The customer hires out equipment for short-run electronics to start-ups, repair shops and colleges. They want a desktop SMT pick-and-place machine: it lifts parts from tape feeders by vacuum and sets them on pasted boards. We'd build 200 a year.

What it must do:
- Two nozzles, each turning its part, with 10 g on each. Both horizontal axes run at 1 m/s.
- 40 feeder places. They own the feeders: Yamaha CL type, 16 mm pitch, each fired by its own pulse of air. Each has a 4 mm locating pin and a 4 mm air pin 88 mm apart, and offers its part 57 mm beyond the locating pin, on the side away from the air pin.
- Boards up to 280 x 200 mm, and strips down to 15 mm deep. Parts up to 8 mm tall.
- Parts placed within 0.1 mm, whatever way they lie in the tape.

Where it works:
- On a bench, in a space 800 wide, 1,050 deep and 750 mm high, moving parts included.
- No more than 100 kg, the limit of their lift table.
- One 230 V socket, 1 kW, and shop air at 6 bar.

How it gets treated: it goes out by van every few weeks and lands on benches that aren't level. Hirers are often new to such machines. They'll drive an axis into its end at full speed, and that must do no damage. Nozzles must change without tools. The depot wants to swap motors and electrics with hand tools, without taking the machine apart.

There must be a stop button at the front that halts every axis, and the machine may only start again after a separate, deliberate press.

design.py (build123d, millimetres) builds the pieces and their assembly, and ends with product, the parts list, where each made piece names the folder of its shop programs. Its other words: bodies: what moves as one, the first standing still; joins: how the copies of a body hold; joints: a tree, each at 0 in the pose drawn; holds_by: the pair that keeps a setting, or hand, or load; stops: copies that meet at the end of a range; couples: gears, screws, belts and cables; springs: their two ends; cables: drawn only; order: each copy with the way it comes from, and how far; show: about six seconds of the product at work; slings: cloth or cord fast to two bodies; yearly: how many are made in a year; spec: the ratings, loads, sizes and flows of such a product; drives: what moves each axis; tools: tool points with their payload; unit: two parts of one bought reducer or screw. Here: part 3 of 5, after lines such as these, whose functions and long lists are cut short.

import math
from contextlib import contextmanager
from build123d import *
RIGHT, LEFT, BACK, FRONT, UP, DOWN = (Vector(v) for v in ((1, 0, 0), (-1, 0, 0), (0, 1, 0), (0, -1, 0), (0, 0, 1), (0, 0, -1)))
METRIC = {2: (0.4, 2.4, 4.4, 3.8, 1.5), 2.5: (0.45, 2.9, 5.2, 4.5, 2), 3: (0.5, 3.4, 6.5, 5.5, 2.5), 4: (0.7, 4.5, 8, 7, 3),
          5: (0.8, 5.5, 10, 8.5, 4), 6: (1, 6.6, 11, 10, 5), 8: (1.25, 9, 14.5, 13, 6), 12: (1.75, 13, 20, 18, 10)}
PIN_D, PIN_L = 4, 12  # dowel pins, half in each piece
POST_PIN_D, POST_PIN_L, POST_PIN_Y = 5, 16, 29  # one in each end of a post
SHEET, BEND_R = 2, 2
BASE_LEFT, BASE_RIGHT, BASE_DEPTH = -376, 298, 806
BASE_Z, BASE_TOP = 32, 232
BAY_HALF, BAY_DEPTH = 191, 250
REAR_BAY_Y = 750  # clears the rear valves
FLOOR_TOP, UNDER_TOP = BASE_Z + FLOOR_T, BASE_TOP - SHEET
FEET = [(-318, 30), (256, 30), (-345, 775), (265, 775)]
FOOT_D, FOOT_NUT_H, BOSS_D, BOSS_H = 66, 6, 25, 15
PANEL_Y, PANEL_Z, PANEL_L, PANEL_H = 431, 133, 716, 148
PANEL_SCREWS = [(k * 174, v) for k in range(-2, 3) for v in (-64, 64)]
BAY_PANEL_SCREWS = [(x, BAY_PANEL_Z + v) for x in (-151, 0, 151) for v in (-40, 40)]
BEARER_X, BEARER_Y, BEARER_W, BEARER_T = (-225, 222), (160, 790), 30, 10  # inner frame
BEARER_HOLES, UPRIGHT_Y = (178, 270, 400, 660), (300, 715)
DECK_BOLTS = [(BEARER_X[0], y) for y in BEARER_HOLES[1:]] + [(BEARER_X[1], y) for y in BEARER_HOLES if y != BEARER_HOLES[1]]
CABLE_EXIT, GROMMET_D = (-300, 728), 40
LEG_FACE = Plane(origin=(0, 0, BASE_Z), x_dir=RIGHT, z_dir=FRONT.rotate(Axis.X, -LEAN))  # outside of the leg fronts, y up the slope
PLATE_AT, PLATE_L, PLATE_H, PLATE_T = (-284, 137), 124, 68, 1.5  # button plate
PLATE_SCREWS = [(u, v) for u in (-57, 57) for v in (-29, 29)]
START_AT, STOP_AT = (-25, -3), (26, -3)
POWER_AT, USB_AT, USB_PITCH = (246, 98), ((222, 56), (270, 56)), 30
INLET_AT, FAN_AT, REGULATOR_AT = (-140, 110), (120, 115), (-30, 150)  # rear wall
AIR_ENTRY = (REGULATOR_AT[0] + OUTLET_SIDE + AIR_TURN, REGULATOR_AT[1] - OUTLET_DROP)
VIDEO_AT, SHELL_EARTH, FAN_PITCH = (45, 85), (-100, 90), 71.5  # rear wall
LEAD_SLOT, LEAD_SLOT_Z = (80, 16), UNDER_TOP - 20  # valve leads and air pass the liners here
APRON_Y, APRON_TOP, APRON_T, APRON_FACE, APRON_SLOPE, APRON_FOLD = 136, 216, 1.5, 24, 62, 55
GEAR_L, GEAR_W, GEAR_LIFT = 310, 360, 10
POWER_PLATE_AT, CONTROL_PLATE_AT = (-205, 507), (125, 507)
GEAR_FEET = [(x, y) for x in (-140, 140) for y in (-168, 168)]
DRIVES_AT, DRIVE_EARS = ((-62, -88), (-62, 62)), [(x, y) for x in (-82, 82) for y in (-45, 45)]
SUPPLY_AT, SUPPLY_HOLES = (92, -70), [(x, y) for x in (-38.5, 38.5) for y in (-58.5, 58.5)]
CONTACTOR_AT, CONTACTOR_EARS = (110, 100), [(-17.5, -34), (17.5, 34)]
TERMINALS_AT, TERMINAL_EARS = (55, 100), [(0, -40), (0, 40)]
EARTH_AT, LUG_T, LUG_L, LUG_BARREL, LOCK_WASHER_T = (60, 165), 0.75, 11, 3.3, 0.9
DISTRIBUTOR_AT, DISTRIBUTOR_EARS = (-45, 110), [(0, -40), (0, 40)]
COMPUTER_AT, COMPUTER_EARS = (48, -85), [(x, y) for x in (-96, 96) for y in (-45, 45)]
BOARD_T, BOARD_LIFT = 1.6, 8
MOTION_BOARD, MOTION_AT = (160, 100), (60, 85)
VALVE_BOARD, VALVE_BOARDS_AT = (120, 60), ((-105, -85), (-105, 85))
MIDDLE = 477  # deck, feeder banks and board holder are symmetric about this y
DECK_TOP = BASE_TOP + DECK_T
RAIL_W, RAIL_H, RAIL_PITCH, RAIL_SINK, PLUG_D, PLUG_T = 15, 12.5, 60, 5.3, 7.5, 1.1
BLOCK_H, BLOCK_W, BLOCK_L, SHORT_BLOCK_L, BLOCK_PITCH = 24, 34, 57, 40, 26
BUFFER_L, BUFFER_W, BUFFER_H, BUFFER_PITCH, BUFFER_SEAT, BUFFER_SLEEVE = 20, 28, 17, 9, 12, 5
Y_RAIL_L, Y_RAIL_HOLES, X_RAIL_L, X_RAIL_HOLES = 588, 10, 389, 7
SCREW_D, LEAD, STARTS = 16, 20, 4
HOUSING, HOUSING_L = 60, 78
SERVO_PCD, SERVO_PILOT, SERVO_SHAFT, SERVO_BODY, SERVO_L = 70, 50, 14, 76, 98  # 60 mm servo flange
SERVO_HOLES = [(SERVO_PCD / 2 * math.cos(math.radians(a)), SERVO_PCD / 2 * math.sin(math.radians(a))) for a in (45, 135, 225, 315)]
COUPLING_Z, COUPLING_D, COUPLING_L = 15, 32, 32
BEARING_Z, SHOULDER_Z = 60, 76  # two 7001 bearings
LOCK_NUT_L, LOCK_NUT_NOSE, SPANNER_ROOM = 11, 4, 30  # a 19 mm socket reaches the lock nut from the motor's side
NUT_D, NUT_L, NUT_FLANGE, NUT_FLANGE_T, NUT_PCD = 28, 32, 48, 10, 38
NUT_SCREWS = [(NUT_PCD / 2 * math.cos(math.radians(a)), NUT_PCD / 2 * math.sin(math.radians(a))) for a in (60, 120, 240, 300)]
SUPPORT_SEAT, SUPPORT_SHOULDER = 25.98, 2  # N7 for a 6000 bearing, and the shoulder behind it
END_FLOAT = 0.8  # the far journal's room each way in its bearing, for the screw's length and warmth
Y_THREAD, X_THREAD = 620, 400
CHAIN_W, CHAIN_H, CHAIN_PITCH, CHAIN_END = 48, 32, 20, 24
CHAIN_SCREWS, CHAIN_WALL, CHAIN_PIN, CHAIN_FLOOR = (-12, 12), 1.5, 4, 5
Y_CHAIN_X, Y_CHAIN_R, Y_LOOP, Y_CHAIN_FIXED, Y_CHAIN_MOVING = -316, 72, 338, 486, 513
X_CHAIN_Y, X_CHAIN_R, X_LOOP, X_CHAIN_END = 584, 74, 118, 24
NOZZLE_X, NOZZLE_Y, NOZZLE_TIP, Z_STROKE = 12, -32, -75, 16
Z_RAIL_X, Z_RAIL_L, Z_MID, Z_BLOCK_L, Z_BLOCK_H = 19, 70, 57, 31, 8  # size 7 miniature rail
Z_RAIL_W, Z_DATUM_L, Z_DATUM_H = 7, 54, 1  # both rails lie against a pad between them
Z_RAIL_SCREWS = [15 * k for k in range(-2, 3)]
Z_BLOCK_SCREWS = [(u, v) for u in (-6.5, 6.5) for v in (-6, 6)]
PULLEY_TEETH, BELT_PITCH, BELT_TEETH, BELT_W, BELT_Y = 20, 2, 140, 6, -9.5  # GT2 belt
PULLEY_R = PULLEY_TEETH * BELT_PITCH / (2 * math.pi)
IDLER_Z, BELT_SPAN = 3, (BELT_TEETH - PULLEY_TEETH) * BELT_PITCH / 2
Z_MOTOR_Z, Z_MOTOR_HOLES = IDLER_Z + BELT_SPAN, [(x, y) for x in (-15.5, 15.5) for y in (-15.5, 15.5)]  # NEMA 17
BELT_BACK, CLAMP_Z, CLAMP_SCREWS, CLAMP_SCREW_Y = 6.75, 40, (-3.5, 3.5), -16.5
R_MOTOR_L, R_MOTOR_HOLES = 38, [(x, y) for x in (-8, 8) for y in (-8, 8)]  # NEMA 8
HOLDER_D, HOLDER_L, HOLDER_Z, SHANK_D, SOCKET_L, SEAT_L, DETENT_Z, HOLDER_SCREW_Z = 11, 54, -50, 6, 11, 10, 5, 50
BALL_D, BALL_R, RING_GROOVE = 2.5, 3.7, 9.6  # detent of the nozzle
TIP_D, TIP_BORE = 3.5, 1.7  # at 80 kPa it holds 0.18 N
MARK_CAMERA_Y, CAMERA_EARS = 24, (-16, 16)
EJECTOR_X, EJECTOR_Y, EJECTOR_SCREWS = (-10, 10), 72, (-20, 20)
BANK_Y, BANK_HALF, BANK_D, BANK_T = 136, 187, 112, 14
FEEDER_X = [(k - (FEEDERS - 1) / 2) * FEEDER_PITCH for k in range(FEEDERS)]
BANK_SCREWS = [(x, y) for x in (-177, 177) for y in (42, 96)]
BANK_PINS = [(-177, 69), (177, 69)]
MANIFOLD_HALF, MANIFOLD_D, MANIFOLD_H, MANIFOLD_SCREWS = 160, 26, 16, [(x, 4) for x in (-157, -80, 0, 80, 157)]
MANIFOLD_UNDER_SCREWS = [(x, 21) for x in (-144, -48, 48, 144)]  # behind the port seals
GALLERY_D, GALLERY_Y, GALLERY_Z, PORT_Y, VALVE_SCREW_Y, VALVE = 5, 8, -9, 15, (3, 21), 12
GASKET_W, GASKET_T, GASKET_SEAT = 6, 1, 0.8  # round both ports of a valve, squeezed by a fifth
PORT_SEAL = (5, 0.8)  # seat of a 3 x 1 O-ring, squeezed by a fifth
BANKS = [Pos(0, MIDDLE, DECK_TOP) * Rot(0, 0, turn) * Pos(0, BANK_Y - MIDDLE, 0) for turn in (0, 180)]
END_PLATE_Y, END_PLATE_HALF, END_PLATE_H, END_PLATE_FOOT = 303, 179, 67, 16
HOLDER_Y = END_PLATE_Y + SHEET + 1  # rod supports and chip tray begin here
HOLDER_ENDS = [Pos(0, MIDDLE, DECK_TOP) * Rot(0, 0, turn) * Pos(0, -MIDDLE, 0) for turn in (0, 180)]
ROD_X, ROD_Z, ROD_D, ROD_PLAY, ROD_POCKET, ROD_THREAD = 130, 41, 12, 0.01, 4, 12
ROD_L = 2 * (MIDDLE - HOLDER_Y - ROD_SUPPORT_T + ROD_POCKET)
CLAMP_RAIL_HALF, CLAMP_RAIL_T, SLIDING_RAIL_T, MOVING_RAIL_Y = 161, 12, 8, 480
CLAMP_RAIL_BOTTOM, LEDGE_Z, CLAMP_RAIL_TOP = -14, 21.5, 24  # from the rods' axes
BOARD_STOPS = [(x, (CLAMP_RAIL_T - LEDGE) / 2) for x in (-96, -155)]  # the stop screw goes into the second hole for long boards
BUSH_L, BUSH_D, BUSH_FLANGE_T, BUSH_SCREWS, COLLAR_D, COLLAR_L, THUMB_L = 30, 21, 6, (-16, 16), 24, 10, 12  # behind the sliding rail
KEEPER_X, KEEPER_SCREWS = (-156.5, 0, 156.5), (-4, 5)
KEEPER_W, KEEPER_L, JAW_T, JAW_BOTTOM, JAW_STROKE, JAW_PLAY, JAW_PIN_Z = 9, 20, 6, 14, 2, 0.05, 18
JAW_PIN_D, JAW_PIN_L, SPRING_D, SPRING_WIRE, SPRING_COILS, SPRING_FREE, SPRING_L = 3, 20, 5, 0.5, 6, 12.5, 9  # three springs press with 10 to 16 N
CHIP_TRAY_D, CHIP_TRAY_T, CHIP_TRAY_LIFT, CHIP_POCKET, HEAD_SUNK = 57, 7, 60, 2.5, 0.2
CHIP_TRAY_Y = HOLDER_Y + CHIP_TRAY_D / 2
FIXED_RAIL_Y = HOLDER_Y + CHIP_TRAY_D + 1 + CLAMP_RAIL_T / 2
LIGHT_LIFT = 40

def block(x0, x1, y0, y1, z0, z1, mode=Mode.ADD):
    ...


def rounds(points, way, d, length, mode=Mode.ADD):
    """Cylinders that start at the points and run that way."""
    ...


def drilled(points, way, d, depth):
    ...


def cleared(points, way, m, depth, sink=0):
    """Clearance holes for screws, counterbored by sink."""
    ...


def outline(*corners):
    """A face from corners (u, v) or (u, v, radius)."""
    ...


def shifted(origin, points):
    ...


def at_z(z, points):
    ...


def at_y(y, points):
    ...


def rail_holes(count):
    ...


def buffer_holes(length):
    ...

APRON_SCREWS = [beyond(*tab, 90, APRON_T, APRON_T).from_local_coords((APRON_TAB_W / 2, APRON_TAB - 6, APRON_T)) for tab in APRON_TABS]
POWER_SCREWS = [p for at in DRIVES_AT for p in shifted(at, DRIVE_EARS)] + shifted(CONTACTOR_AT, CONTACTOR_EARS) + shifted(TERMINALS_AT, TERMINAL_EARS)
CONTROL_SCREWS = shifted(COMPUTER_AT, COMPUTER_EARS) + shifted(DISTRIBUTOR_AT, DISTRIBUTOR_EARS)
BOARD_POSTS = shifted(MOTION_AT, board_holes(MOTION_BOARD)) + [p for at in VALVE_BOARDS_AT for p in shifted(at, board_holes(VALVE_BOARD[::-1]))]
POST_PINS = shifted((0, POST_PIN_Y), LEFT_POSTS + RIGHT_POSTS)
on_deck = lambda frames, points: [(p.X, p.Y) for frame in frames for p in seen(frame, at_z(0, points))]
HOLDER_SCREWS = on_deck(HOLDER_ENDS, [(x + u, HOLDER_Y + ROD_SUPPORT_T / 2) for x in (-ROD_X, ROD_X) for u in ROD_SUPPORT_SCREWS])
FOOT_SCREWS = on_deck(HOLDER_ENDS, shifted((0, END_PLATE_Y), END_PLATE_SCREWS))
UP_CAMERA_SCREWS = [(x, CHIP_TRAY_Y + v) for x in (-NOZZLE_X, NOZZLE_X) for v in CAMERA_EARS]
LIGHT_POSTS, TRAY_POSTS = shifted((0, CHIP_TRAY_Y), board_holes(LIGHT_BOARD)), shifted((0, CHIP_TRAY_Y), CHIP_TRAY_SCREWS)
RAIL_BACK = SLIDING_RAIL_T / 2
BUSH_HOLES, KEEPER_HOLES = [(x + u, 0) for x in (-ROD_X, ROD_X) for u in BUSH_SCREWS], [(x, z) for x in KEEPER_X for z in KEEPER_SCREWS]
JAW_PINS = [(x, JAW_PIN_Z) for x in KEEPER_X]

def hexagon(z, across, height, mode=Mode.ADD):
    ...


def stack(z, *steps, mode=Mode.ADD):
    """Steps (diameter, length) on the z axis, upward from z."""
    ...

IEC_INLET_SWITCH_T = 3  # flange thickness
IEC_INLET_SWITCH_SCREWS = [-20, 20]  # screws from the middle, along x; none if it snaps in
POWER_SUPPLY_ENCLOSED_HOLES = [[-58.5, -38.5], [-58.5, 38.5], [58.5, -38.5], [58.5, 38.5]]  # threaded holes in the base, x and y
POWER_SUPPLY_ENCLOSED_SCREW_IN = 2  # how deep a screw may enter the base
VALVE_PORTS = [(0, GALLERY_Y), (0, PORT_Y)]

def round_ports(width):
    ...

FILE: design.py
def make_feeder_valve():
    seat = round_ports(GASKET_W + 1)
    with BuildPart() as valve:
        block(-VALVE / 2, VALVE / 2, -3, 38, -VALVE, 0)
        drilled([(0, -3, -VALVE / 2)], BACK, 7, 4)
        drilled([(0, -1, -VALVE / 2)], BACK, 9, 2)
        extrude(seat, amount=GASKET_SEAT, dir=DOWN, mode=Mode.SUBTRACT)
        drilled(at_z(0, VALVE_PORTS), DOWN, 2.2, 3)
        cleared([(0, y, -VALVE) for y in VALVE_SCREW_Y], UP, 2.5, VALVE)
    return valve.part


def make_valve_gasket():
    face = round_ports(GASKET_W)
    with BuildPart() as gasket:
        extrude(face, amount=GASKET_T, dir=UP)
        drilled(at_z(0, VALVE_PORTS), UP, 3, GASKET_T)
    return gasket.part


def make_valve_core():
    with BuildPart() as core:
        rounds([(0, -3.6, -VALVE / 2)], BACK, 7, 4.6)
        rounds([(0, -1, -VALVE / 2)], BACK, 9, 2)
    return core.part


def make_push_in_elbow():
    """The tube leaves toward +x."""
    with BuildPart() as fitting:
        stack(-5, (6, 5))
        hexagon(0, 10, 4)
        stack(4, (10, 13))
        rounds([(0, 0, 11)], RIGHT, 11, 14)
        drilled([(0, 0, -5)], UP, 3, 17)
        drilled([(-1.5, 0, 11)], RIGHT, 6, 16)
    return fitting.part


def make_ball_bush():
    """Oval flange at z = 0, clamp collar at the far end; the collar's thread points along x."""
    with BuildPart() as bush:
        stack(0, (42, BUSH_FLANGE_T))
        block(-21, 21, -13.5, 13.5, 0, BUSH_FLANGE_T, Mode.INTERSECT)
        stack(0, (BUSH_D, BUSH_L), (COLLAR_D, COLLAR_L))
        drilled([(0, 0, 0)], UP, ROD_D + 0.04, BUSH_L + COLLAR_L)
        cleared([(x, 0, BUSH_FLANGE_T) for x in BUSH_SCREWS], DOWN, 4, BUSH_FLANGE_T, 4)
        drilled([(0, 0, BUSH_L + COLLAR_L / 2)], RIGHT, 5, COLLAR_D)
    return bush.part


def make_thumb_screw():
    with BuildPart() as screw:
        stack(-THUMB_L, (5, THUMB_L), (10, 6.5), (20, 4))
        with Locations((0, 0, 8.5)):
            with PolarLocations(10.3, 24):
                Cylinder(0.7, 4, mode=Mode.SUBTRACT)
    return screw.part


def make_camera(ring_light):
    with BuildPart() as camera:
        block(-21, 21, -11, 11, 0, 3)
        block(-11, 11, -11, 11, 0, 26)
        stack(26, (14, 18))
        if ring_light:
            stack(32, (22, 12))
        drilled([(0, 0, 44)], DOWN, 9, 1.5)
        cleared([(x, 0, 0) for x in CAMERA_EARS], UP, 3, 3)
    return camera.part


def make_home_switch():
    """Senses through its top, 8 to 14 from its screw; the lead leaves along y."""
    with BuildPart() as switch:
        block(-4, 4, -4, 20, 0, 7)
        block(-4, 4, -4, 4, 3, 7, Mode.SUBTRACT)
        cleared([(0, 0, 0)], UP, 3, 3)
    return switch.part


def rail_section(width, height, play):
    w, n = width / 2 + play, 0.38 * width + play
    half = [(w, -play), (w, 0.4 * height), (n, 0.53 * height), (n, 0.66 * height), (w, 0.79 * height), (w, height + play)]
    return Plane.YZ * outline(*half, *[(-u, v) for u, v in half[::-1]])


def make_rail(length, count):
    with BuildPart() as rail:
        extrude(rail_section(RAIL_W, RAIL_H, 0), amount=length / 2, both=True)
        drilled([(u, 0, 0) for u in rail_holes(count)], UP, 4.5, RAIL_H)
        drilled([(u, 0, RAIL_H) for u in rail_holes(count)], DOWN, PLUG_D, RAIL_SINK)
    return rail.part


def make_rail_plug():
    with BuildPart() as plug:
        stack(-PLUG_T, (PLUG_D + 0.08, PLUG_T))
    return plug.part


LONG_HOLES = [(u * BLOCK_PITCH / 2, v * BLOCK_PITCH / 2) for u in (-1, 1) for v in (-1, 1)]
SHORT_HOLES = [(0, v * BLOCK_PITCH / 2) for v in (-1, 1)]


def make_guide_block(length, holes):
    with BuildPart() as piece:
        block(8.5 - length / 2, length / 2 - 8.5, -BLOCK_W / 2, BLOCK_W / 2, 4.5, BLOCK_H)
        block(-length / 2, length / 2, 0.5 - BLOCK_W / 2, BLOCK_W / 2 - 0.5, 4.5, BLOCK_H - 1)
        extrude(rail_section(RAIL_W, RAIL_H, 0.04), amount=length, both=True, mode=Mode.SUBTRACT)
        drilled(at_z(BLOCK_H, holes), DOWN, 4, 6)
    return piece.part


def make_z_rail():
    with BuildPart() as rail:
        extrude(rail_section(Z_RAIL_W, 4.8, 0), amount=Z_RAIL_L / 2, both=True)
        drilled([(u, 0, 0) for u in Z_RAIL_SCREWS], UP, 2.4, 4.8)
        drilled([(u, 0, 4.8) for u in Z_RAIL_SCREWS], DOWN, 4.2, 2.3)
    return rail.part


def make_z_block():
    with BuildPart() as piece:
        block(-11, 11, -8.5, 8.5, 1.5, Z_BLOCK_H)
        block(-Z_BLOCK_L / 2, Z_BLOCK_L / 2, -8.3, 8.3, 1.5, Z_BLOCK_H - 0.3)
        extrude(rail_section(Z_RAIL_W, 4.8, 0.03), amount=Z_BLOCK_L, both=True, mode=Mode.SUBTRACT)
        drilled(at_z(Z_BLOCK_H, Z_BLOCK_SCREWS), DOWN, 2, 2.5)
    return piece.part

def make_ball_screw(thread):
    """Rolled right-hand thread with the usual machined ends; z = 0 is the servo's flange."""
    step = 2 * LEAD / STARTS
    with BuildSketch() as section:
        Circle(SCREW_D / 2)
        with PolarLocations(SCREW_D / 2 + 0.3, STARTS):
            Ellipse(1.4, 3.8, mode=Mode.SUBTRACT)
    turn = Solid.extrude_linear_with_rotation(section.sketch.face(), (0, 0, 0), (0, 0, step), 360 * step / LEAD).faces().sort_by(Axis.Z)
    count = round(thread / step)
    skin = [Pos(0, 0, k * step) * face for k in range(count) for face in turn[1:-1]]
    with BuildPart() as screw:
        stack(COUPLING_Z + 17, (10, 16), (12, 13), (12.005, SHOULDER_Z - BEARING_Z - 1))  # coupling, lock nut, and k5 for the bearings
        stack(SHOULDER_Z + thread, (12, SUPPORT_SHOULDER - END_FLOAT), (9.98, 8 + 2 * END_FLOAT), (9.6, 1.1), (9.98, 1))
        hexagon(SHOULDER_Z + thread + 7, 5, 6, Mode.SUBTRACT)  # a key holds the screw against the lock nut
        add(Pos(0, 0, SHOULDER_Z) * Solid(Shell([turn[0], *skin, Pos(0, 0, (count - 1) * step) * turn[-1]])).fix(), clean=False)
    return screw.part


def make_ball_nut():
    with BuildPart() as nut:
        stack(-NUT_FLANGE_T, (NUT_FLANGE, NUT_FLANGE_T), (NUT_D - 0.03, NUT_L))
        chamfer(nut.edges().sort_by(Axis.Z)[-1], 0.8)
        drilled([(0, 0, NUT_L)], DOWN, SCREW_D + 0.1, NUT_L + NUT_FLANGE_T)
        drilled([(0, 0, -NUT_FLANGE_T)], UP, 24, 1.5)  # wiper seat
        cleared(at_z(0, NUT_SCREWS + [(-NUT_PCD / 2, 0), (NUT_PCD / 2, 0)]), DOWN, 4, NUT_FLANGE_T)
    return nut.part


def make_lock_nut():
    with BuildPart() as nut:
        hexagon(BEARING_Z - LOCK_NUT_L, 19, LOCK_NUT_L - LOCK_NUT_NOSE)
        stack(BEARING_Z - LOCK_NUT_NOSE, (16.5, LOCK_NUT_NOSE))
        drilled([(0, 0, BEARING_Z)], DOWN, 12, LOCK_NUT_L)
    return nut.part


def make_circlip():
    with BuildPart() as clip:
        stack(0, (13.4, 1))
        drilled([(0, 0, 0)], UP, 9.6, 1)
        block(-0.8, 0.8, 0, 8, 0, 1, Mode.SUBTRACT)
    return clip.part


def make_coupling():
    with BuildPart() as coupling:
        stack(COUPLING_Z, (COUPLING_D, 13), (COUPLING_D - 3, 6), (COUPLING_D, 13))
        stack(COUPLING_Z, (SERVO_SHAFT, 16), (10, 16), mode=Mode.SUBTRACT)
        for z in (COUPLING_Z, COUPLING_Z + 22):
            block(-0.5, 0.5, 0, COUPLING_D, z, z + 10, Mode.SUBTRACT)
            drilled([(5, 11, z + 5)], RIGHT, 6.5, 12)
            rounds([(-6, 11, z + 5)], RIGHT, 3, 12)  # clamp screw across the slit
            rounds([(5, 11, z + 5)], RIGHT, 5.5, 3)
    return coupling.part


def make_servo():
    half = HOUSING / 2
    with BuildPart() as servo:
        with BuildSketch():
            RectangleRounded(HOUSING, HOUSING, 3)
        extrude(amount=-SERVO_BODY)
        with BuildSketch(Plane.XY.offset(-7)):
            with PolarLocations(half * math.sqrt(2), 4, start_angle=45):
                RectangleRounded(26, 13, 6.4)
        extrude(amount=-SERVO_BODY, mode=Mode.SUBTRACT)
        stack(0, (SERVO_PILOT - 0.03, 3))
        cleared(at_z(0, SERVO_HOLES), DOWN, 5, 7)
        stack(-SERVO_BODY + 4, (SERVO_SHAFT + 0.06, 6), (34, SERVO_BODY - 20), (SERVO_SHAFT + 0.06, 14), mode=Mode.SUBTRACT)
    return servo.part


def make_servo_rotor():
    with BuildPart() as rotor:
        stack(-SERVO_BODY + 4.1, (SERVO_SHAFT, 6), (33, SERVO_BODY - 20.2), (SERVO_SHAFT, 40.1))
    return rotor.part


def make_encoder_cap():
    half, back = HOUSING / 2, 4 - SERVO_L
    with BuildPart() as cap:
        with BuildSketch(Plane.XY.offset(-SERVO_BODY)):
            Rectangle(HOUSING, HOUSING)
            with PolarLocations(half * math.sqrt(2), 4, start_angle=45):
                Circle(13, mode=Mode.SUBTRACT)
        extrude(amount=back + SERVO_BODY)
        stack(-SERVO_L, (46, 4))
        chamfer(cap.edges().sort_by(Axis.Z)[0], 2)
        cover, ties = ([Vector(x, y, z).rotate(Axis.Z, turn) for turn in range(0, 360, 90)] for x, y, z in ((11, 26, back), (26.5, 14, back + 10)))
        drilled(ties, DOWN, 8, 10)
        for heads, d, high in ((cover, 5, 2), (ties, 5.5, 3)):  # screws of the cover and of the motor's rear shield
            rounds(heads, DOWN, d, high)
            drilled([p + DOWN * high for p in heads], UP, 2.5, 1.5)
        block(1, 17, -half - 11, -half, back, -SERVO_BODY)  # encoder and power plugs
        block(-17, -2, -half - 8, -half, back + 2, -SERVO_BODY)
    return cap.part


def make_stepper(side, length, pilot, proud, holes, m):
    with BuildPart() as motor:
        block(-side / 2, side / 2, -side / 2, side / 2, -length, 0)
        chamfer(motor.edges().filter_by(Axis.Z), side / 14)
        stack(0, (pilot, proud))
        drilled(at_z(0, holes), DOWN, m, m + 2)
        stack(-length, (5.04, 5), (side / 2 + 0.5, length - 10), (5.04, 8), mode=Mode.SUBTRACT)
    return motor.part


def make_stepper_rotor(side, length, front, rear, bore):
    with BuildPart() as rotor:
        stack(-length - rear, (5, rear + 5.05), (side / 2, length - 10.1), (5, front + 5.05))
        if bore:
            drilled([(0, 0, front)], DOWN, bore, front + length + rear)
        else:
            block(2, 3, -3, 3, 7, front, Mode.SUBTRACT)
    return rotor.part


def make_pulley(hub):
    """GT2, 20 teeth; z = 0 is the middle of the belt."""
    with BuildPart() as pulley:
        with BuildSketch():
            Circle(PULLEY_R - 0.256)
            with PolarLocations(PULLEY_R - 0.36, PULLEY_TEETH):
                Ellipse(0.68, 0.62, mode=Mode.SUBTRACT)
        extrude(amount=3.5, both=True)
        stack(-4.5 - hub, (16, 1 + hub))
        stack(3.5, (16, 1))
        drilled([(0, 0, 4.5)], DOWN, 5 if hub else 7.04, 9 + hub)
        if hub:
            drilled([(0, 0, -4.5 - hub / 2)], RIGHT, 3, 8)
    return pulley.part


def make_idler_hub():
    with BuildPart() as hub:
        stack(BELT_Y, (8, -BELT_Y - 4.6), (7, 9.2), (8, 0.9))
        drilled([(0, 0, BELT_Y)], UP, 3.1, 20)
    return hub.part


def make_belt():
    """Endless; from the idler at the origin along y."""
    with BuildPart() as belt:
        with BuildSketch():
            with Locations((0, BELT_SPAN / 2)):
                SlotCenterToCenter(BELT_SPAN, 2 * BELT_BACK, rotation=90)
                SlotCenterToCenter(BELT_SPAN, 2 * PULLEY_R - 0.5, rotation=90, mode=Mode.SUBTRACT)
            with Locations([(way * (PULLEY_R - 0.25), k * BELT_PITCH) for way in (-1, 1) for k in range(3, round(BELT_SPAN / BELT_PITCH) - 2)]):  # no teeth round the pulleys
                Circle(0.6)
        extrude(amount=BELT_W / 2, both=True)
    return belt.part


def make_swivel():
    with BuildPart() as swivel:
        hexagon(0, 9, 7)
        stack(7, (9.8, 13), (8, 2))
        stack(0, (5, 6), (2.5, 4), (4, 12), mode=Mode.SUBTRACT)
    return swivel.part


def make_nozzle():
    """Juki type: grooved shank, collar and sprung tip; z = 0 is the collar's top."""
    with BuildPart() as nozzle:
        stack(NOZZLE_TIP - HOLDER_Z, (TIP_D, HOLDER_Z - NOZZLE_TIP - 7), (9, 5), (15, 2), (SHANK_D - 0.03, 10))
        with Locations((0, 0, DETENT_Z)):
            Torus(BALL_R, BALL_D / 2 + 0.02, mode=Mode.SUBTRACT)
        drilled([(0, 0, 10)], DOWN, TIP_BORE, 40)
    return nozzle.part


def make_ball():
    with BuildPart() as ball:
        Sphere(BALL_D / 2)
    return ball.part


def make_o_ring(bore, cord):
    with BuildPart() as ring:
        Torus((bore + cord) / 2, cord / 2)
    return ring.part


def make_ejector():
    with BuildPart() as unit:
        block(-8, 8, -34, 34, 0, 20)
        rounds([(0, 29, 20)], UP, 8, 10)  # swivelling elbow for the supply
        rounds([(0, -34, 10)], FRONT, 8, 6)
        cleared([(0, v, 0) for v in EJECTOR_SCREWS], UP, 3, 20)
    return unit.part


def make_chain(radius, fixed, moving, shelves=False):
    """The links of a cable chain in their loop: the origin is the loop's centre, the runs go along -x, y is up."""
    length = fixed + math.pi * radius + moving
    count = round(length / CHAIN_PITCH)

    def pin(s):
        if s < fixed:
            return Vector(s - fixed, -radius)
        turn = (s - fixed) / radius
        return Vector(radius * math.sin(turn), -radius * math.cos(turn)) if turn < math.pi else Vector((math.pi - turn) * radius, radius)

    pins, half, high, t = [pin(length * k / count) for k in range(count + 1)], CHAIN_W / 2, CHAIN_H / 2, CHAIN_WALL
    links = [Plane(origin=a, x_dir=b - a, z_dir=UP).location for a, b in zip(pins, pins[1:])]
    pitch = (pins[1] - pins[0]).length
    with BuildSketch() as cheek:  # one link's outer plate: its round nose lies in the next one's hollow
        Polygon((0.4, -high), (pitch - 0.4, -high), (pitch - 0.4, 0), (pitch - 3, high), (3, high), (0.4, 0), align=None)
        Circle(8.5, mode=Mode.SUBTRACT)
        with Locations((pitch, 0)):
            Circle(7.7)
            Circle(CHAIN_PIN / 2, mode=Mode.SUBTRACT)
    with BuildSketch() as web:  # the inner plates
        with BuildLine():
            Polyline(*pins)
            offset(amount=high - 1, side=Side.BOTH, kind=Kind.INTERSECTION)
        make_face()
        with Locations((-fixed - 20, -radius), (-moving - 20, radius)):
            Rectangle(40, CHAIN_H, mode=Mode.SUBTRACT)
        with Locations(pins[0], pins[-1]):
            Circle(7.7)
    with BuildPart() as chain:
        extrude(Pos(0, 0, half - 3 * t) * web.sketch, amount=t, dir=UP)
        extrude([Pos(0, 0, half - t) * link * cheek.sketch.face() for link in links], amount=t, dir=UP)
        rounds([p + UP * (half - 2 * t) for p in (pins[0], pins[-1])], UP, CHAIN_PIN - 0.1, t - 0.1)
        with Locations(*links):
            with Locations((pitch / 2, high - t / 2 - 0.3, half / 2 - t / 2), (pitch / 2, t / 2 + 0.3 - high, half / 2 - t / 2)):
                Box(9, t, half - t)  # cross bars
            if shelves:
                with Locations((pitch / 2, 0, half / 2 - t)):
                    Box(9, t, half - 2 * t)
        mirror(about=Plane.XY)
    return chain.part


def make_chain_end():
    """The bracket on a chain's last pins, which lie at the origin."""
    half, high, t = CHAIN_W / 2, CHAIN_H / 2, CHAIN_WALL
    with BuildPart() as end:
        block(-CHAIN_END, -0.2, -high, high, half - 3 * t, half)
        block(-CHAIN_END, -0.2, -high, CHAIN_FLOOR - high, 0, half)
        drilled([(0, 0, 0)], UP, 16, half)
        rounds([(0, 0, half - 2 * t + 0.1)], UP, 16.4, t - 0.2)
        drilled([(0, 0, 0)], UP, CHAIN_PIN, half)
        cleared([(-CHAIN_END / 2, -high, CHAIN_SCREWS[1])], BACK, 4, CHAIN_FLOOR)
        mirror(about=Plane.XY)
    return end.part


# ---------------------------------------------------------------- pieces, places and order of assembly

AL, SHEET_AL, EXTRUDED, STEEL, SHEET_STEEL = "aluminium 6061-T6", "aluminium 5052-H32", "aluminium 6063-T6", "mild steel S235", "steel DC01"
WHITE, BLACK, ANODISED, GREY = "white paint", "#1c1c1e paint", "#18181a anodised", "#606164 paint"
pieces, places, bodies, joins, order = {}, {}, {"frame": []}, [], []
benches = [order]


def made(material, finish, *names):
    for name in names:
        pieces[name] = {"folder": name.lower().replace(" ", "_"), "material": material, "finish": finish}


def bought(name, what, material, finish, grams, *threads, **more):
    pieces[name] = {"bought": what, "material": material, "finish": finish, "grams": grams, **({"threads": sum(threads, [])} if threads else {}), **more}


def thread(points, way, m, length, male=False, pitch=None):
    return [{"male": male, "d": m, "pitch": pitch or METRIC[m][0], "from": list(p), "to": list(Vector(p) + way * length)} for p in points]


def facing(point, z, x=None):
    return Plane(origin=point, z_dir=z, x_dir=x).location


def turned(frame, way):
    return (frame * Pos(way)).position - frame.position


def place(name, spots, body="frame"):
    """Gives a piece its copies, and returns their names."""
    spots, have = spots if isinstance(spots, list) else [spots], places.setdefault(name, [])
    names = [f"{name}-{len(have) + k + 1}" for k in range(len(spots))]
    have.extend(spots)
    bodies.setdefault(body, []).extend(names)
    return names


def step(names, way=None, travel=0, **more):
    """A step of assembly: the copies come from that way, or along a path given from their place outward."""
    if isinstance(way, list):
        more["path"] = [[round(v, 3) for v in move] for move in way]
    elif way is not None:
        more.update({"from": [round(v, 5) for v in way], "travel": travel})
    benches[-1].append({"put": names, **more})
    return names


def put(name, spots, way=None, travel=0, body="frame", **more):
    return step(place(name, spots, body), way, travel, **more)


@contextmanager
def aside(name, way=None, travel=0):
    """What is built on the bench and then fitted as one."""
    benches.append([])
    yield
    steps = benches.pop()
    benches[-1].append({"group": name, "steps": steps})
    step(["@" + name], way, travel)


SCREWS = {"Cap screw": "ISO4762", "Button screw": "ISO7380", "Set screw": "ISO4026", "Countersunk screw": "ISO10642"}


def screw(m, length, points, way, frame=Location(), body="frame", kind="Cap screw", sunk=0, out=None):
    """Screws whose heads bear at the points and whose shanks point that way. Those that move or shake go in with medium thread lock."""
    name = f"{kind} M{m}x{length}"
    pieces[name] = {"bought": f"{SCREWS[kind]} M{m}x{length}", "finish": "blackened steel" if kind == "Cap screw" else "stainless steel"}
    return put(name, [frame * facing(p, -way) for p in points], out or turned(frame, -way), length + sunk + 2, body)


def join(how, names, others):
    joins.extend([a, b, how] for a, b in zip(names, others * len(names) if len(others) == 1 else others))


def clinch(m, points, way, sheet, frame=Location(), body="frame"):
    """Nuts pressed into the back of a sheet; they stand out that way."""
    pieces[f"Clinch nut M{m}"] = {"bought": f"CLINCH M{m}"}
    join("press", put(f"Clinch nut M{m}", [frame * facing(p, way) for p in points], turned(frame, way), 4, body), sheet)


def dowels(d, length, points, way, host, frame=Location(), body="frame", proud=None):
    """Pins pressed that way into the host; half of each stands out, unless proud says otherwise."""
    name, deep = f"Dowel pin {d}x{length}", length - (proud or length / 2)
    bought(name, f"hardened dowel pin {d} m6 x {length}, steel, ISO 8734", "hardened steel, 60 HRC", "ground steel", round(d * d * length * 0.00616, 2))
    join("press", put(name, [frame * facing(Vector(p) + way * deep, -way) for p in points], turned(frame, -way), length + 4, body), host)


def earth_stud(at, sheet, body="frame"):
    """Pressed in from the far face; the coat is masked round it."""
    join("press", put("Earth stud", at * Pos(0, 0, -SHEET), turned(at, DOWN), 12, body), sheet)


def earth_lugs(at, turns, body="frame"):
    """One lug for each earth wire, under a lock washer and a nut; gives the lugs' places."""
    lugs, out = [at * Pos(0, 0, k * LUG_T) * Rot(0, 0, turn) for k, turn in enumerate(turns)], turned(at, UP)
    for lug in lugs:
        put("Earth lug", lug, out, 10, body)
    put("Lock washer", at * Pos(0, 0, len(lugs) * LUG_T), out, 10, body)
    put("Earth nut", at * Pos(0, 0, len(lugs) * LUG_T + LOCK_WASHER_T), out, 10, body)
    return lugs


def standoffs(m, length, stud, points, way, frame=Location(), body="frame", out=None):
    name = f"Standoff M{m}x{length}"
    bought(name, f"hexagon standoff M{m} x {length}, " + (f"stud {stud}" if stud else "tapped through"), "brass", "nickel", round(METRIC[m][3] ** 2 * length * 0.006, 1),
           thread([(0, 0, length)], DOWN, m, min(length, 10) - 1.5 if stud else length), thread([(0, 0, 0)] * bool(stud), DOWN, m, stud, True))
    return put(name, [frame * facing(p, way) for p in points], out or turned(frame, way), stud + 5, body)


made(SHEET_STEEL, WHITE, "Base shell", "Front liner", "Rear liner", "Base floor", "Panel frame", "Left panel", "Right panel", "Bay panel", "Apron")
made(STEEL, WHITE, "Bearer", "Upright", "Foot boss")
made("stainless steel 304", "#9a9c9c stainless steel", "Button plate")
made("galvanised steel DX51D", "zinc steel", "Power plate", "Control plate")
made("FR4", "green plastic", "Motion board", "Valve board", "Head board", "Light board")
made(AL, ANODISED, "Deck", "Rod support", "Board rail", "Sliding rail", "Board jaw", "Spring keeper", "Left post", "Right post", "Left beam", "Right beam", "Drive housing", "Bearing cap",
     "End support", "Nut plate", "Saddle", "Bridge", "Head carriage", "Nut block", "Head plate", "Right slider", "Left slider", "Belt clamp", "Arm block")
made(AL, "#3a3a3d anodised", "Chip tray")
made(AL, "#a9a6a2 anodised", "Feeder plate")
made(EXTRUDED, "aluminium", "Manifold")
made(EXTRUDED, ANODISED, "Chain riser", "Chain hood")
made(SHEET_STEEL, BLACK, "End plate", "Coupling guard", "Y tray", "Gusset", "Chain cage", "X tray", "Chain arm")
made(SHEET_AL, GREY, "Head cover", "Cover cap")
made("stainless steel 303", "stainless steel", "Nozzle holder")
made("hardened shaft steel", "ground steel", "Guide rod")
made("stainless steel 304", "stainless steel", "Jaw spring")
made("TPU", "#b4d8ae plastic", "Buffer")

O = [(0, 0, 0)]
bought("Foot", "levelling foot M12 x 45, base 66", "steel", "black rubber", 150, thread([(0, 0, 25)], UP, 12, 45, True))
pieces["Foot nut"] = {"bought": "ISO4035 M12"}
for name, standard in (("Nylon nut", "ISO10511 M4"), ("Earth nut", "ISO4032 M4"), ("Earth stud", "STUD M4x10"), ("Washer", "ISO7089 M3"),
                       ("Clinch standoff", f"STANDOFF M3x{SHEET + BOARD_LIFT}"), ("Port seal", "ORING 3x1"), ("Detent ball", f"BALL {BALL_D}")):
    pieces[name] = {"bought": standard}
bought("Buffer sleeve", "steel spacer M3 x 12, bore 3.2, outside 5", "steel", "zinc steel", 1.1)
bought("Riser sleeve", "aluminium spacer M4 x 21, bore 4.3, outside 8", "aluminium 6061", ANODISED, 2)
bought("Cable clip", "nylon P-clip 12 mm, 10 wide, M4, black", "pa6", "black plastic", 0.95)
bought("Slot grommet", "rubber grommet for an 80 x 16 slot, 2 mm panel", "rubber", "black rubber", 4, flexible=True)
bought("Earth lug", "crimp ring terminal M4, 0.5-1.5 mm2", "copper, tinned", "tin", 0.56)
bought("Lock washer", "spring lock washer M4, DIN 127 B, 4.1 x 7.6 x 0.9", "zinc steel", "zinc steel", 0.19)
bought("Cable grommet", "rubber grommet for a 40 mm hole, 40 x 32, 2 mm panel", "rubber", "black rubber", 7, flexible=True)
bought("Air grommet", "rubber grommet for a 16 mm hole, 16 x 12, 2 mm panel", "rubber", "black rubber", 2, flexible=True)
STOP, START, POWER = "emergency stop switch 22 mm, ribbed 40 mm mushroom, metal collar, turn to release, 2 NC", "push button 22 mm, green, momentary, 1 NO, 5 A", "push button 12 mm, momentary, 2 A"
bought("Stop body", STOP, "pa6", "aluminium", 14, thread(O, DOWN, 22, 14, True, 1))
bought("Stop head", STOP, "pa6", "#d81e28 plastic", 14)
bought("Stop contacts", STOP, "pa6", "grey plastic", 28)
bought("Start body", START, "stainless steel 304", "stainless steel", 29, thread(O, DOWN, 22, 14, True, 1))
bought("Start cap", START, "pc", "#0f8a4a plastic", 2)
bought("Panel nut", "panel nut M22 x 1", "brass", "nickel", 5, thread(O, UP, 22, 3, pitch=1))
bought("Power button", POWER, "stainless steel 304", "stainless steel", 8, thread(O, DOWN, 12, 14, True, 1))
bought("Power cap", POWER, "stainless steel 304", "grey steel", 1)
bought("Small panel nut", "panel nut M12 x 1", "brass", "nickel", 1.4, thread(O, UP, 12, 3, pitch=1))
bought("USB socket", "USB A panel socket with lead, 30 mm ears", "pvc", "black plastic", 12, thread([(u * USB_PITCH / 2, 0, 0) for u in (-1, 1)], DOWN, 3, 7))
bought("Video socket", "HDMI A panel socket with lead, 30 mm ears", "pvc", "black plastic", 14, thread([(u * USB_PITCH / 2, 0, 0) for u in (-1, 1)], DOWN, 3, 7))
INLET, SUPPLY = "IEC appliance inlet with switch and fuse, C14, 10 A, screwed", "enclosed power supply 24 V 150 W, 6.5 A, 159 x 97 x 30"
bought("Mains inlet", INLET, "pa6", "black plastic", 28)
bought("Mains rocker", INLET, "pc", "red plastic", 1.5)
bought("Fan", "axial fan 80 x 80 x 25, 24 V 2.4 W, 64 m3/h", "pbt", "black plastic", 74)
bought("Filter regulator", "air filter-regulator G1/4 with gauge and bracket, 20 um, 0.5 to 8.5 bar", "aluminium", "grey paint", 260)
bought("Servo drive", "AC servo drive 230 V 400 W, 2.8 A, 8.4 A peak, pulse, servo-on and limit inputs, alarm and in-position outputs, dynamic brake", "aluminium", "dark grey plastic", 850)
bought("Power supply", SUPPLY, "aluminium", "aluminium", 480, thread(at_z(0, POWER_SUPPLY_ENCLOSED_HOLES), UP, 3, POWER_SUPPLY_ENCLOSED_SCREW_IN))
bought("Terminal cover", SUPPLY, "pc", "clear", 2)
bought("Air distributor", "push-in air distributor, 5 ports for 4 to 8 mm tube, 10 bar", "pbt", "black plastic", 45)
bought("Contactor", "contactor 3 NO + 1 NO, 9 A, coil 24 V DC", "pa6", "grey plastic", 230)
bought("Terminal strip", "terminal strip, 8 ways, 250 V 15 A, covered", "pa6", "black plastic", 60)
bought("Computer", "fanless industrial computer 24 V 40 W with USB and video", "aluminium", "black paint", 1300)
VALVE_NAME = "miniature solenoid valve 3/2, 12 mm, 24 V 1 W, 7 bar, for a sub-base, with gasket"
bought("Feeder valve", VALVE_NAME, "pbt", "black plastic", 14)
bought("Valve core", VALVE_NAME, "stainless steel 430", "stainless steel", 1.4)
bought("Valve gasket", VALVE_NAME, "rubber NBR", "black rubber", 0.07, flexible=True)
bought("Air fitting", "swivelling push-in elbow M6 for 6 mm tube, 10 bar", "brass", "nickel", 9, thread(O, DOWN, 6, 5, True))
bought("Ball bush", "linear ball bush 12 x 21 x 30, oval flange, with clamp collar, 410 N", "bearing steel", "blackened steel", 100,
       thread([(ROD_D / 2, 0, BUSH_L + COLLAR_L / 2)], RIGHT, 5, (COLLAR_D - ROD_D) / 2))
bought("Thumb screw", f"knurled thumb screw M5 x {THUMB_L}, with collar and brass tip, head 20", "stainless steel 303", "black steel", 15, thread(O, DOWN, 5, THUMB_L, True))
bought("Part camera", "USB camera 22 mm with M12 lens, 5 V 1 W", "aluminium", "black paint", 35)
bought("Mark camera", "USB camera 22 mm with M12 lens and ring light, 5 V 2 W", "aluminium", "black paint", 42)
bought("Home switch", "inductive proximity switch 8 x 7 x 24, 24 V, NPN, normally closed, 2.5 mm on all metals", "pbt", "black plastic", 5)
bought("Y rail", f"profile rail 15 low, {Y_RAIL_L} long", "bearing steel", "ground steel", 735)
bought("X rail", f"profile rail 15 low, {X_RAIL_L} long", "bearing steel", "ground steel", 486)
bought("Rail plug", "rail hole plug for M4", "pom", "#20b58a plastic", 0.1)
bought("Guide block", "profile rail carriage 15 low, standard, 7.8 kN", "bearing steel", "grey steel", 150, thread(at_z(BLOCK_H, LONG_HOLES), DOWN, 4, 6))
bought("Short block", "profile rail carriage 15 low, short, 5.3 kN", "bearing steel", "grey steel", 90, thread(at_z(BLOCK_H, SHORT_HOLES), DOWN, 4, 6))
bought("Z rail", f"profile rail miniature 7, {Z_RAIL_L} long", "bearing steel", "ground steel", 20)
bought("Z block", "profile rail carriage miniature 7, long, 1.37 kN", "bearing steel", "ground steel", 15, thread(at_z(Z_BLOCK_H, Z_BLOCK_SCREWS), DOWN, 2, 2.5))
for axis, length in (("X", X_THREAD), ("Y", Y_THREAD)):
    unit = f"ball screw and nut {SCREW_D} x {LEAD}, thread {length} long, 7 kN"
    bought(f"{axis} ball screw", unit, "bearing steel", "bright steel", round(1.4 * length + 40), thread([(0, 0, BEARING_Z - 12)], UP, 12, 13, True, 1))
    bought(f"{axis} ball nut", unit, "bearing steel", "grey steel", 200)
bought("Fixed inner ring", "angular contact bearing 7001, 12 x 28 x 8", "bearing steel", "bright steel", 7)
bought("Fixed outer ring", "angular contact bearing 7001, 12 x 28 x 8", "bearing steel", "bright steel", 15)
pieces["Floating inner ring"], pieces["Floating outer ring"] = {"bought": "BEARING 6000"}, {"bought": "BEARING 6000"}
bought("Lock nut", "bearing lock nut M12 x 1, hexagon 19 with nose, self-locking", "steel", "blackened steel", 14, thread([(0, 0, BEARING_Z - LOCK_NUT_L)], UP, 12, LOCK_NUT_L, pitch=1))
bought("Circlip", "external circlip DIN 471, 10 x 1", "spring steel", "blackened steel", 0.4, flexible=True)
bought("Coupling", "disc coupling 32 x 32 with clamp hubs, bores 14 and 10, 4 N m", "aluminium", "aluminium", 55)
SERVO = "AC servo motor 60 mm, 230 V 400 W, 1.27 N m, 3.8 peak, 3000 rpm, 17 bit encoder"
bought("Servo", SERVO, "aluminium", "aluminium", 780)
bought("Servo rotor", SERVO, "steel", "ground steel", 330)
bought("Encoder cap", SERVO, "pbt", "#242426 plastic", 90)
Z_MOTOR, R_MOTOR = "NEMA 17 stepper motor 42 x 40, D shaft 5, 1.7 A, 0.42 N m", "NEMA 8 stepper motor 20 x 38, hollow shaft 5, 0.6 A, 0.03 N m"
bought("Z motor", Z_MOTOR, "laminated steel", "dark grey paint", 230, thread(at_z(0, Z_MOTOR_HOLES), DOWN, 3, 5))
bought("Z rotor", Z_MOTOR, "steel", "ground steel", 55)
bought("R motor", R_MOTOR, "laminated steel", "black paint", 62, thread(at_z(0, R_MOTOR_HOLES), DOWN, 2, 4))
bought("R rotor", R_MOTOR, "steel", "ground steel", 16, thread([(0, 0, -R_MOTOR_L - 7)], UP, 5, 5, True))
bought("Pulley", "toothed pulley GT2, 20 teeth, for a 5 mm D shaft, one set screw", "aluminium 6061", "aluminium", 6, thread([(2.5, 0, -8)], RIGHT, 3, 5.5))
IDLER = "timing idler GT2, 20 teeth, on ball bearings with spacer, bore 3"
bought("Idler", IDLER, "aluminium 6061", "aluminium", 4)
bought("Idler hub", IDLER, "steel", "bright steel", 3)
bought("Z belt", "toothed belt GT2, 6 wide, closed loop of 140 teeth", "rubber", "black rubber", 2.1, flexible=True)
bought("Swivel", "rotary push-in vacuum fitting, M5 female, 4 mm tube", "brass", "nickel", 8, thread(O, UP, 5, 6))
bought("Nozzle", f"vacuum nozzle, Juki 505 type, sprung tip {TIP_D}, bore {TIP_BORE}", "stainless steel", "black steel", 4)
bought("Detent ring", "O-ring 8 x 1.5, NBR 70, stretched by a fifth into its groove", "rubber", "black rubber", 0.07, flexible=True)
bought("Ejector", "vacuum ejector with 24 V 1 W valve and pressure sensor, 80 kPa", "pbt", "black plastic", 55)
Y_CHAIN = (Y_CHAIN_R, Y_CHAIN_FIXED - Y_LOOP, Y_CHAIN_MOVING - Y_LOOP)
X_CHAIN = (X_CHAIN_R, X_LOOP - X_CHAIN_END, X_LOOP - X_CHAIN_END)
CHAIN = "cable chain 28 x 38, pitch 20, R63, with end brackets, tie combs and clip-in shelves"
bought("Chain end", CHAIN, "pa6", "#202022 plastic", 12)
for axis, (radius, fixed, moving) in (("Y", Y_CHAIN), ("X", X_CHAIN)):
    bought(f"{axis} chain", CHAIN, "pa6", "#202022 plastic", round(0.28 * (fixed + moving + math.pi * radius)), flexible=True)

# Base weldment; the coat is masked where the panels' screws bear, which earths the panels
FACE, OUT = LEG_FACE.location, LEG_FACE.z_dir
rear_wall = lambda at: facing((at[0], REAR_BAY_Y, at[1]), BACK, LEFT)
SHELL_STUD = facing((SHELL_EARTH[0], REAR_BAY_Y - SHEET, SHELL_EARTH[1]), FRONT, RIGHT)
shell = put("Base shell", Location())
clinch(3, at_z(-SHEET, shifted(PLATE_AT, PLATE_SCREWS)), DOWN, shell, FACE)
with aside("front liner", DOWN, 210):
    front_liner = put("Front liner", Location())
    clinch(4, at_y(BAY_DEPTH + SHEET, BAY_PANEL_SCREWS), BACK, front_liner)
    for way in (LEFT, RIGHT):
        clinch(3, [p + way * (APRON_T + SHEET) for p in APRON_SCREWS if p.dot(way) > 0], way, front_liner)
with aside("rear liner", DOWN, 210):
    rear_liner = put("Rear liner", Location())
    clinch(3, [(x, 0, -SHEET) for x in IEC_INLET_SWITCH_SCREWS], DOWN, rear_liner, rear_wall(INLET_AT))
    clinch(4, [(x, 0, -SHEET) for x in (-14, 14)], DOWN, rear_liner, rear_wall(REGULATOR_AT))
    earth_stud(SHELL_STUD, rear_liner)
join("weld", front_liner + rear_liner, shell)
LEFT_WALL, RIGHT_WALL = facing((BASE_LEFT + SHEET, PANEL_Y, PANEL_Z), RIGHT, BACK), facing((BASE_RIGHT - SHEET, PANEL_Y, PANEL_Z), LEFT, FRONT)
for name, side in (("left", LEFT_WALL), ("right", RIGHT_WALL)):
    with aside(f"{name} panel frame", DOWN, 200):
        panel_frame = put("Panel frame", side)
        clinch(4, at_z(SHEET, PANEL_SCREWS), UP, panel_frame, side)
    join("weld", panel_frame, shell)  # spot welds
bearers = put("Bearer", [Pos(x, BEARER_Y[0], UNDER_TOP - BEARER_T) for x in BEARER_X], DOWN, 210)
join("weld", bearers, shell)
uprights = put("Upright", [Pos(x, y, FLOOR_TOP) for y in UPRIGHT_Y for x in BEARER_X], DOWN, 200)
join("weld", uprights, bearers * 2)
with aside("floor", DOWN, 30):
    floor = put("Base floor", Pos(0, 0, BASE_Z))
    join("weld", put("Foot boss", [Pos(x, y, FLOOR_TOP) for x, y in FEET], UP, 10), floor)
join("weld", shell + uprights + front_liner + rear_liner, floor)
for x, y in FEET:
    with aside(f"foot {x} {y}", DOWN, 45):
        put("Foot", Pos(x, y, 0))
        put("Foot nut", Pos(x, y, BASE_Z - FOOT_NUT_H), UP, 50)

# Controls and what the rear wall carries
PLATE = FACE * Pos(*PLATE_AT, 0)
with aside("button plate", OUT, 60):
    put("Button plate", PLATE)
    stop, start = PLATE * Pos(*STOP_AT, PLATE_T), PLATE * Pos(*START_AT, PLATE_T)
    step(place("Stop body", stop) + place("Stop head", stop), OUT, 30)
    step(place("Start body", start) + place("Start cap", start), OUT, 36)
    put("Panel nut", [at * Pos(0, 0, -PLATE_T - 3) for at in (stop, start)], -OUT, 35)
    join("snap", put("Stop contacts", stop, -OUT, 10), ["Stop body-1"])
screw(3, 6, at_z(PLATE_T, PLATE_SCREWS), DOWN, PLATE, kind="Button screw")
step(place("Power button", FACE * Pos(*POWER_AT, 0)) + place("Power cap", FACE * Pos(*POWER_AT, 0)), OUT, 25)
put("Small panel nut", FACE * Pos(*POWER_AT, -SHEET - 3), [OUT * -25, BACK * 70, RIGHT * 80])
for at in USB_AT:
    put("USB socket", FACE * Pos(*at, -SHEET), [OUT * -10, BACK * 90 + UP * 50, RIGHT * 110])
    screw(3, 8, [(at[0] + u * USB_PITCH / 2, at[1], 0) for u in (-1, 1)], DOWN, FACE, kind="Button screw")
put("Video socket", rear_wall(VIDEO_AT) * Pos(0, 0, -SHEET), [FRONT * 70 + UP * 40, RIGHT * 300])  # for the monitor
screw(3, 8, [(u * USB_PITCH / 2, 0, 0) for u in (-1, 1)], DOWN, rear_wall(VIDEO_AT), kind="Button screw")
shell_lugs = earth_lugs(SHELL_STUD, (90, 0))
step(place("Mains inlet", rear_wall(INLET_AT)) + place("Mains rocker", rear_wall(INLET_AT)), BACK, 90)
screw(3, 8, [(x, 0, IEC_INLET_SWITCH_T + 0.2) for x in IEC_INLET_SWITCH_SCREWS], DOWN, rear_wall(INLET_AT), kind="Countersunk screw")
fan_holes = [(u * FAN_PITCH / 2, v * FAN_PITCH / 2) for u in (-1, 1) for v in (-1, 1)]
put("Fan", rear_wall(FAN_AT) * Pos(0, 0, -SHEET - 25), [FRONT * 70 + UP * 15, RIGHT * 240])
screw(4, 35, at_z(0, fan_holes), DOWN, rear_wall(FAN_AT))
put("Nylon nut", [rear_wall(FAN_AT) * facing((x, y, -SHEET - 25), DOWN) for x, y in fan_holes], FRONT, 12)
put("Filter regulator", rear_wall(REGULATOR_AT), BACK, 70)
screw(4, 6, [(-14, 0, 2), (14, 0, 2)], DOWN, rear_wall(REGULATOR_AT), kind="Button screw")
put("Air grommet", rear_wall(AIR_ENTRY), BACK, 10)
put("Cable grommet", Pos(*CABLE_EXIT, BASE_TOP), UP, 10)
put("Slot grommet", facing((0, BAY_DEPTH, LEAD_SLOT_Z), FRONT, RIGHT), FRONT, 10)
put("Slot grommet", rear_wall((0, LEAD_SLOT_Z)), BACK, 10)

# Equipment plates: built on the bench, brought in through the side openings and screwed from above to posts on the floor
POWER_PLATE, CONTROL_PLATE = (Pos(*at, FLOOR_TOP + GEAR_LIFT) for at in (POWER_PLATE_AT, CONTROL_PLATE_AT))
on = lambda plate, at, lift=0: plate * Pos(*at, SHEET + lift)


# Each plate's posts, and the way out through its side opening
GEAR_POSTS = [(shifted(at, GEAR_FEET), [UP * 60, way * 350]) for at, way in ((POWER_PLATE_AT, LEFT), (CONTROL_PLATE_AT, RIGHT))]
for posts, way_out in GEAR_POSTS:
    standoffs(4, GEAR_LIFT, 0, at_z(FLOOR_TOP, posts), UP, out=way_out)
    screw(4, 8, at_z(BASE_Z, posts), UP, kind="Button screw")


with aside("power plate", [UP * 50, LEFT * 350]):
    plate = put("Power plate", POWER_PLATE)
    clinch(4, at_z(0, POWER_SCREWS), DOWN, plate, POWER_PLATE)
    earth_stud(on(POWER_PLATE, EARTH_AT), plate)
    supply = on(POWER_PLATE, SUPPLY_AT) * Rot(0, 0, 90)
    step(place("Power supply", supply) + place("Terminal cover", supply), UP, 10)
    put("Washer", [POWER_PLATE * Pos(*p, -0.5) for p in shifted(SUPPLY_AT, SUPPLY_HOLES)], DOWN, 5)
    screw(3, 4, at_z(-0.5, shifted(SUPPLY_AT, SUPPLY_HOLES)), UP, POWER_PLATE, kind="Button screw")  # the supply takes 2 mm of screw at most
    put("Servo drive", [on(POWER_PLATE, at) for at in DRIVES_AT], UP, 40)
    put("Contactor", on(POWER_PLATE, CONTACTOR_AT), UP, 60)
    put("Terminal strip", on(POWER_PLATE, TERMINALS_AT), UP, 70)
    screw(4, 6, at_z(2 * SHEET, POWER_SCREWS), DOWN, POWER_PLATE, kind="Button screw")
    plate_lugs = earth_lugs(on(POWER_PLATE, EARTH_AT), (0, 180))
with aside("control plate", [UP * 50, RIGHT * 350]):
    plate = put("Control plate", CONTROL_PLATE)
    clinch(4, at_z(0, CONTROL_SCREWS), DOWN, plate, CONTROL_PLATE)
    join("press", put("Clinch standoff", [CONTROL_PLATE * Pos(*p, 0) for p in BOARD_POSTS], DOWN, 12), plate)
    put("Computer", on(CONTROL_PLATE, COMPUTER_AT), UP, 10)
    put("Air distributor", on(CONTROL_PLATE, DISTRIBUTOR_AT), UP, 60)
    screw(4, 6, at_z(2 * SHEET, CONTROL_SCREWS), DOWN, CONTROL_PLATE, kind="Button screw")
    put("Motion board", on(CONTROL_PLATE, MOTION_AT, BOARD_LIFT), UP, 50)
    put("Valve board", [on(CONTROL_PLATE, at, BOARD_LIFT) * Rot(0, 0, 90) for at in VALVE_BOARDS_AT], UP, 50)
    screw(3, 6, at_z(SHEET + BOARD_LIFT + BOARD_T, BOARD_POSTS), DOWN, CONTROL_PLATE, kind="Button screw")
for posts, way_out in GEAR_POSTS:
    screw(4, 6, at_z(FLOOR_TOP + GEAR_LIFT + SHEET, posts), DOWN, kind="Button screw", out=way_out)

# Deck with the board holder
TOP = Pos(0, 0, DECK_TOP)
SLIDING_RAIL = TOP * Pos(0, MOVING_RAIL_Y, ROD_Z)

JAW_SPRINGS = [SLIDING_RAIL * facing(p, BACK) for p in at_y(RAIL_BACK + JAW_T, JAW_PINS)]
BUSHES = [SLIDING_RAIL * facing(way * ROD_X + BACK * RAIL_BACK, BACK, way) for way in (LEFT, RIGHT)]
with aside("deck", UP, 30):
    deck = put("Deck", Pos(0, 0, BASE_TOP))
    dowels(POST_PIN_D, POST_PIN_L, at_z(0, POST_PINS), DOWN, deck, TOP)
    dowels(PIN_D, PIN_L, at_z(0, on_deck(BANKS, BANK_PINS)), DOWN, deck, TOP)
    with aside("board holder", UP, 20):
        put("Board rail", TOP * Pos(0, FIXED_RAIL_Y, ROD_Z))
        screw(2.5, 6, at_z(LEDGE_Z, BOARD_STOPS[:1]), DOWN, TOP * Pos(0, FIXED_RAIL_Y, ROD_Z))
        put("Guide rod", [TOP * facing((x, MIDDLE - ROD_L / 2, ROD_Z), BACK) for x in (-ROD_X, ROD_X)], BACK, 80)
        with aside("sliding rail", BACK, 180):
            dowels(JAW_PIN_D, JAW_PIN_L, at_y(RAIL_BACK, JAW_PINS), FRONT, put("Sliding rail", SLIDING_RAIL, body="board rail"), SLIDING_RAIL, "board rail", JAW_PIN_L - 2 * JAW_PIN_D)
            put("Board jaw", SLIDING_RAIL, BACK, 20, "board jaw")
            jaw_springs = put("Jaw spring", JAW_SPRINGS, BACK, 12, "board rail")
            put("Spring keeper", [SLIDING_RAIL * Pos(x, RAIL_BACK, 0) for x in KEEPER_X], BACK, 20, "board rail")
            screw(3, 12, at_y(3 - RAIL_BACK, KEEPER_HOLES), BACK, SLIDING_RAIL, "board rail", sunk=3)
            put("Ball bush", BUSHES, BACK, 25, "board rail")
            screw(4, 10, at_y(RAIL_BACK + BUSH_FLANGE_T - 4, BUSH_HOLES), FRONT, SLIDING_RAIL, "board rail", sunk=BUSH_L + COLLAR_L)
        for bush in BUSHES:
            out = turned(bush, RIGHT)
            put("Thumb screw", bush * facing((ROD_D / 2 + THUMB_L, 0, BUSH_L + COLLAR_L / 2), RIGHT), out, 15, "board rail")
            screw(6, 12, [out * (ROD_X + ROD_D / 2 + 12) + Vector(0, FIXED_RAIL_Y, ROD_Z)], -out, TOP, kind="Set screw", sunk=14)
        for end in HOLDER_ENDS:
            put("Rod support", [end * Pos(x, HOLDER_Y, 0) for x in (-ROD_X, ROD_X)], turned(end, FRONT), 8)
            screw(4, 16, [(x, HOLDER_Y + HEAD_SUNK, ROD_Z) for x in (-ROD_X, ROD_X)], BACK, end, kind="Countersunk screw")
    screw(4, 20, at_z(BASE_TOP + 5, HOLDER_SCREWS), UP, sunk=5)
screw(8, 20, at_z(DECK_TOP - 8.5, DECK_BOLTS), DOWN, sunk=9)  # their seats are left bare, which earths the deck
put("End plate", [end * Pos(0, END_PLATE_Y, 0) for end in HOLDER_ENDS], UP, 70)
screw(4, 10, at_z(SHEET, FOOT_SCREWS), DOWN, TOP)
put("Part camera", [TOP * Pos(x, CHIP_TRAY_Y, 0) * Rot(0, 0, 90) for x in (-NOZZLE_X, NOZZLE_X)], UP, 80)
screw(3, 10, at_z(3, UP_CAMERA_SCREWS), DOWN, TOP)
standoffs(3, LIGHT_LIFT, 6, at_z(0, LIGHT_POSTS), UP, TOP)
put("Light board", TOP * Pos(0, CHIP_TRAY_Y, LIGHT_LIFT), UP, 40)
screw(3, 6, at_z(LIGHT_LIFT + BOARD_T, LIGHT_POSTS), DOWN, TOP, kind="Button screw")
standoffs(4, CHIP_TRAY_LIFT, 8, at_z(0, TRAY_POSTS), UP, TOP)
put("Chip tray", TOP * Pos(0, CHIP_TRAY_Y, CHIP_TRAY_LIFT), UP, 20)
screw(4, 12, at_z(CHIP_TRAY_LIFT + CHIP_TRAY_T - CHIP_POCKET - HEAD_SUNK, TRAY_POSTS), DOWN, TOP, kind="Countersunk screw", sunk=3)

# Feeder banks
put("Apron", Location(), FRONT, 200)
for point in APRON_SCREWS:
    screw(3, 6, [point], RIGHT * math.copysign(1, point.X), kind="Button screw")
for name, bank in zip(("front bank", "rear bank"), BANKS):
    with aside(name, UP, 90):
        put("Feeder plate", bank)
        screw(4, 4, [(x, 0, BANK_T / 2) for x in FEEDER_X], BACK, bank, kind="Set screw")  # plugs, set in thread sealant
        put("Port seal", [bank * Pos(x, PORT_Y, PORT_SEAL[1] / 2) for x in FEEDER_X], DOWN, 5)
        put("Manifold", bank, DOWN, 10)
        screw(2.5, 14, at_z(BANK_T - 4, MANIFOLD_SCREWS), DOWN, bank, sunk=4)
        screw(2.5, 16, at_z(5 - MANIFOLD_H, MANIFOLD_UNDER_SCREWS), UP, bank, sunk=5)
        put("Air fitting", bank * facing((-MANIFOLD_HALF, GALLERY_Y, GALLERY_Z), LEFT, DOWN), turned(bank, LEFT), 40)
        screw(6, 5, [(MANIFOLD_HALF, GALLERY_Y, GALLERY_Z)], LEFT, bank, kind="Set screw")  # plug, set in thread sealant
        for x in FEEDER_X:
            valve = bank * Pos(x, 0, -MANIFOLD_H)
            step(place("Feeder valve", valve) + place("Valve core", valve) + place("Valve gasket", valve * Pos(0, 0, -GASKET_SEAT)), DOWN, 15)
        screw(2.5, 16, [(x, y, -MANIFOLD_H - VALVE) for x in FEEDER_X for y in VALVE_SCREW_Y], UP, bank)
    screw(6, 16, at_z(BANK_T - 7, BANK_SCREWS), DOWN, bank, sunk=7)


def fit_rail(name, frame, length, count, blocks, body, rider):
    """A rail along its frame's x, with its plugs, blocks and buffers."""
    rail, up, holes = put(name, frame, turned(frame, UP), 20, body), turned(frame, UP), [(u, 0) for u in rail_holes(count)]
    screw(4, 16, at_z(RAIL_H - RAIL_SINK, holes), DOWN, frame, body, sunk=6)
    join("press", put("Rail plug", [frame * Pos(*p, RAIL_H) for p in holes], up, 5, body), rail)
    for kind, u in blocks:
        put(kind, frame * Pos(u, 0, 0), turned(frame, RIGHT), length / 2 - u + BLOCK_L, rider)
    put("Buffer", [frame * Pos(way * (length + BUFFER_L) / 2, 0, 0) for way in (-1, 1)], up, 25, body)
    put("Buffer sleeve", [frame * Pos(u, 0, 0) for u in buffer_holes(length)], up, 20, body)
    screw(3, 20, [(u, 0, BUFFER_SEAT) for u in buffer_holes(length)], DOWN, frame, body, sunk=5)
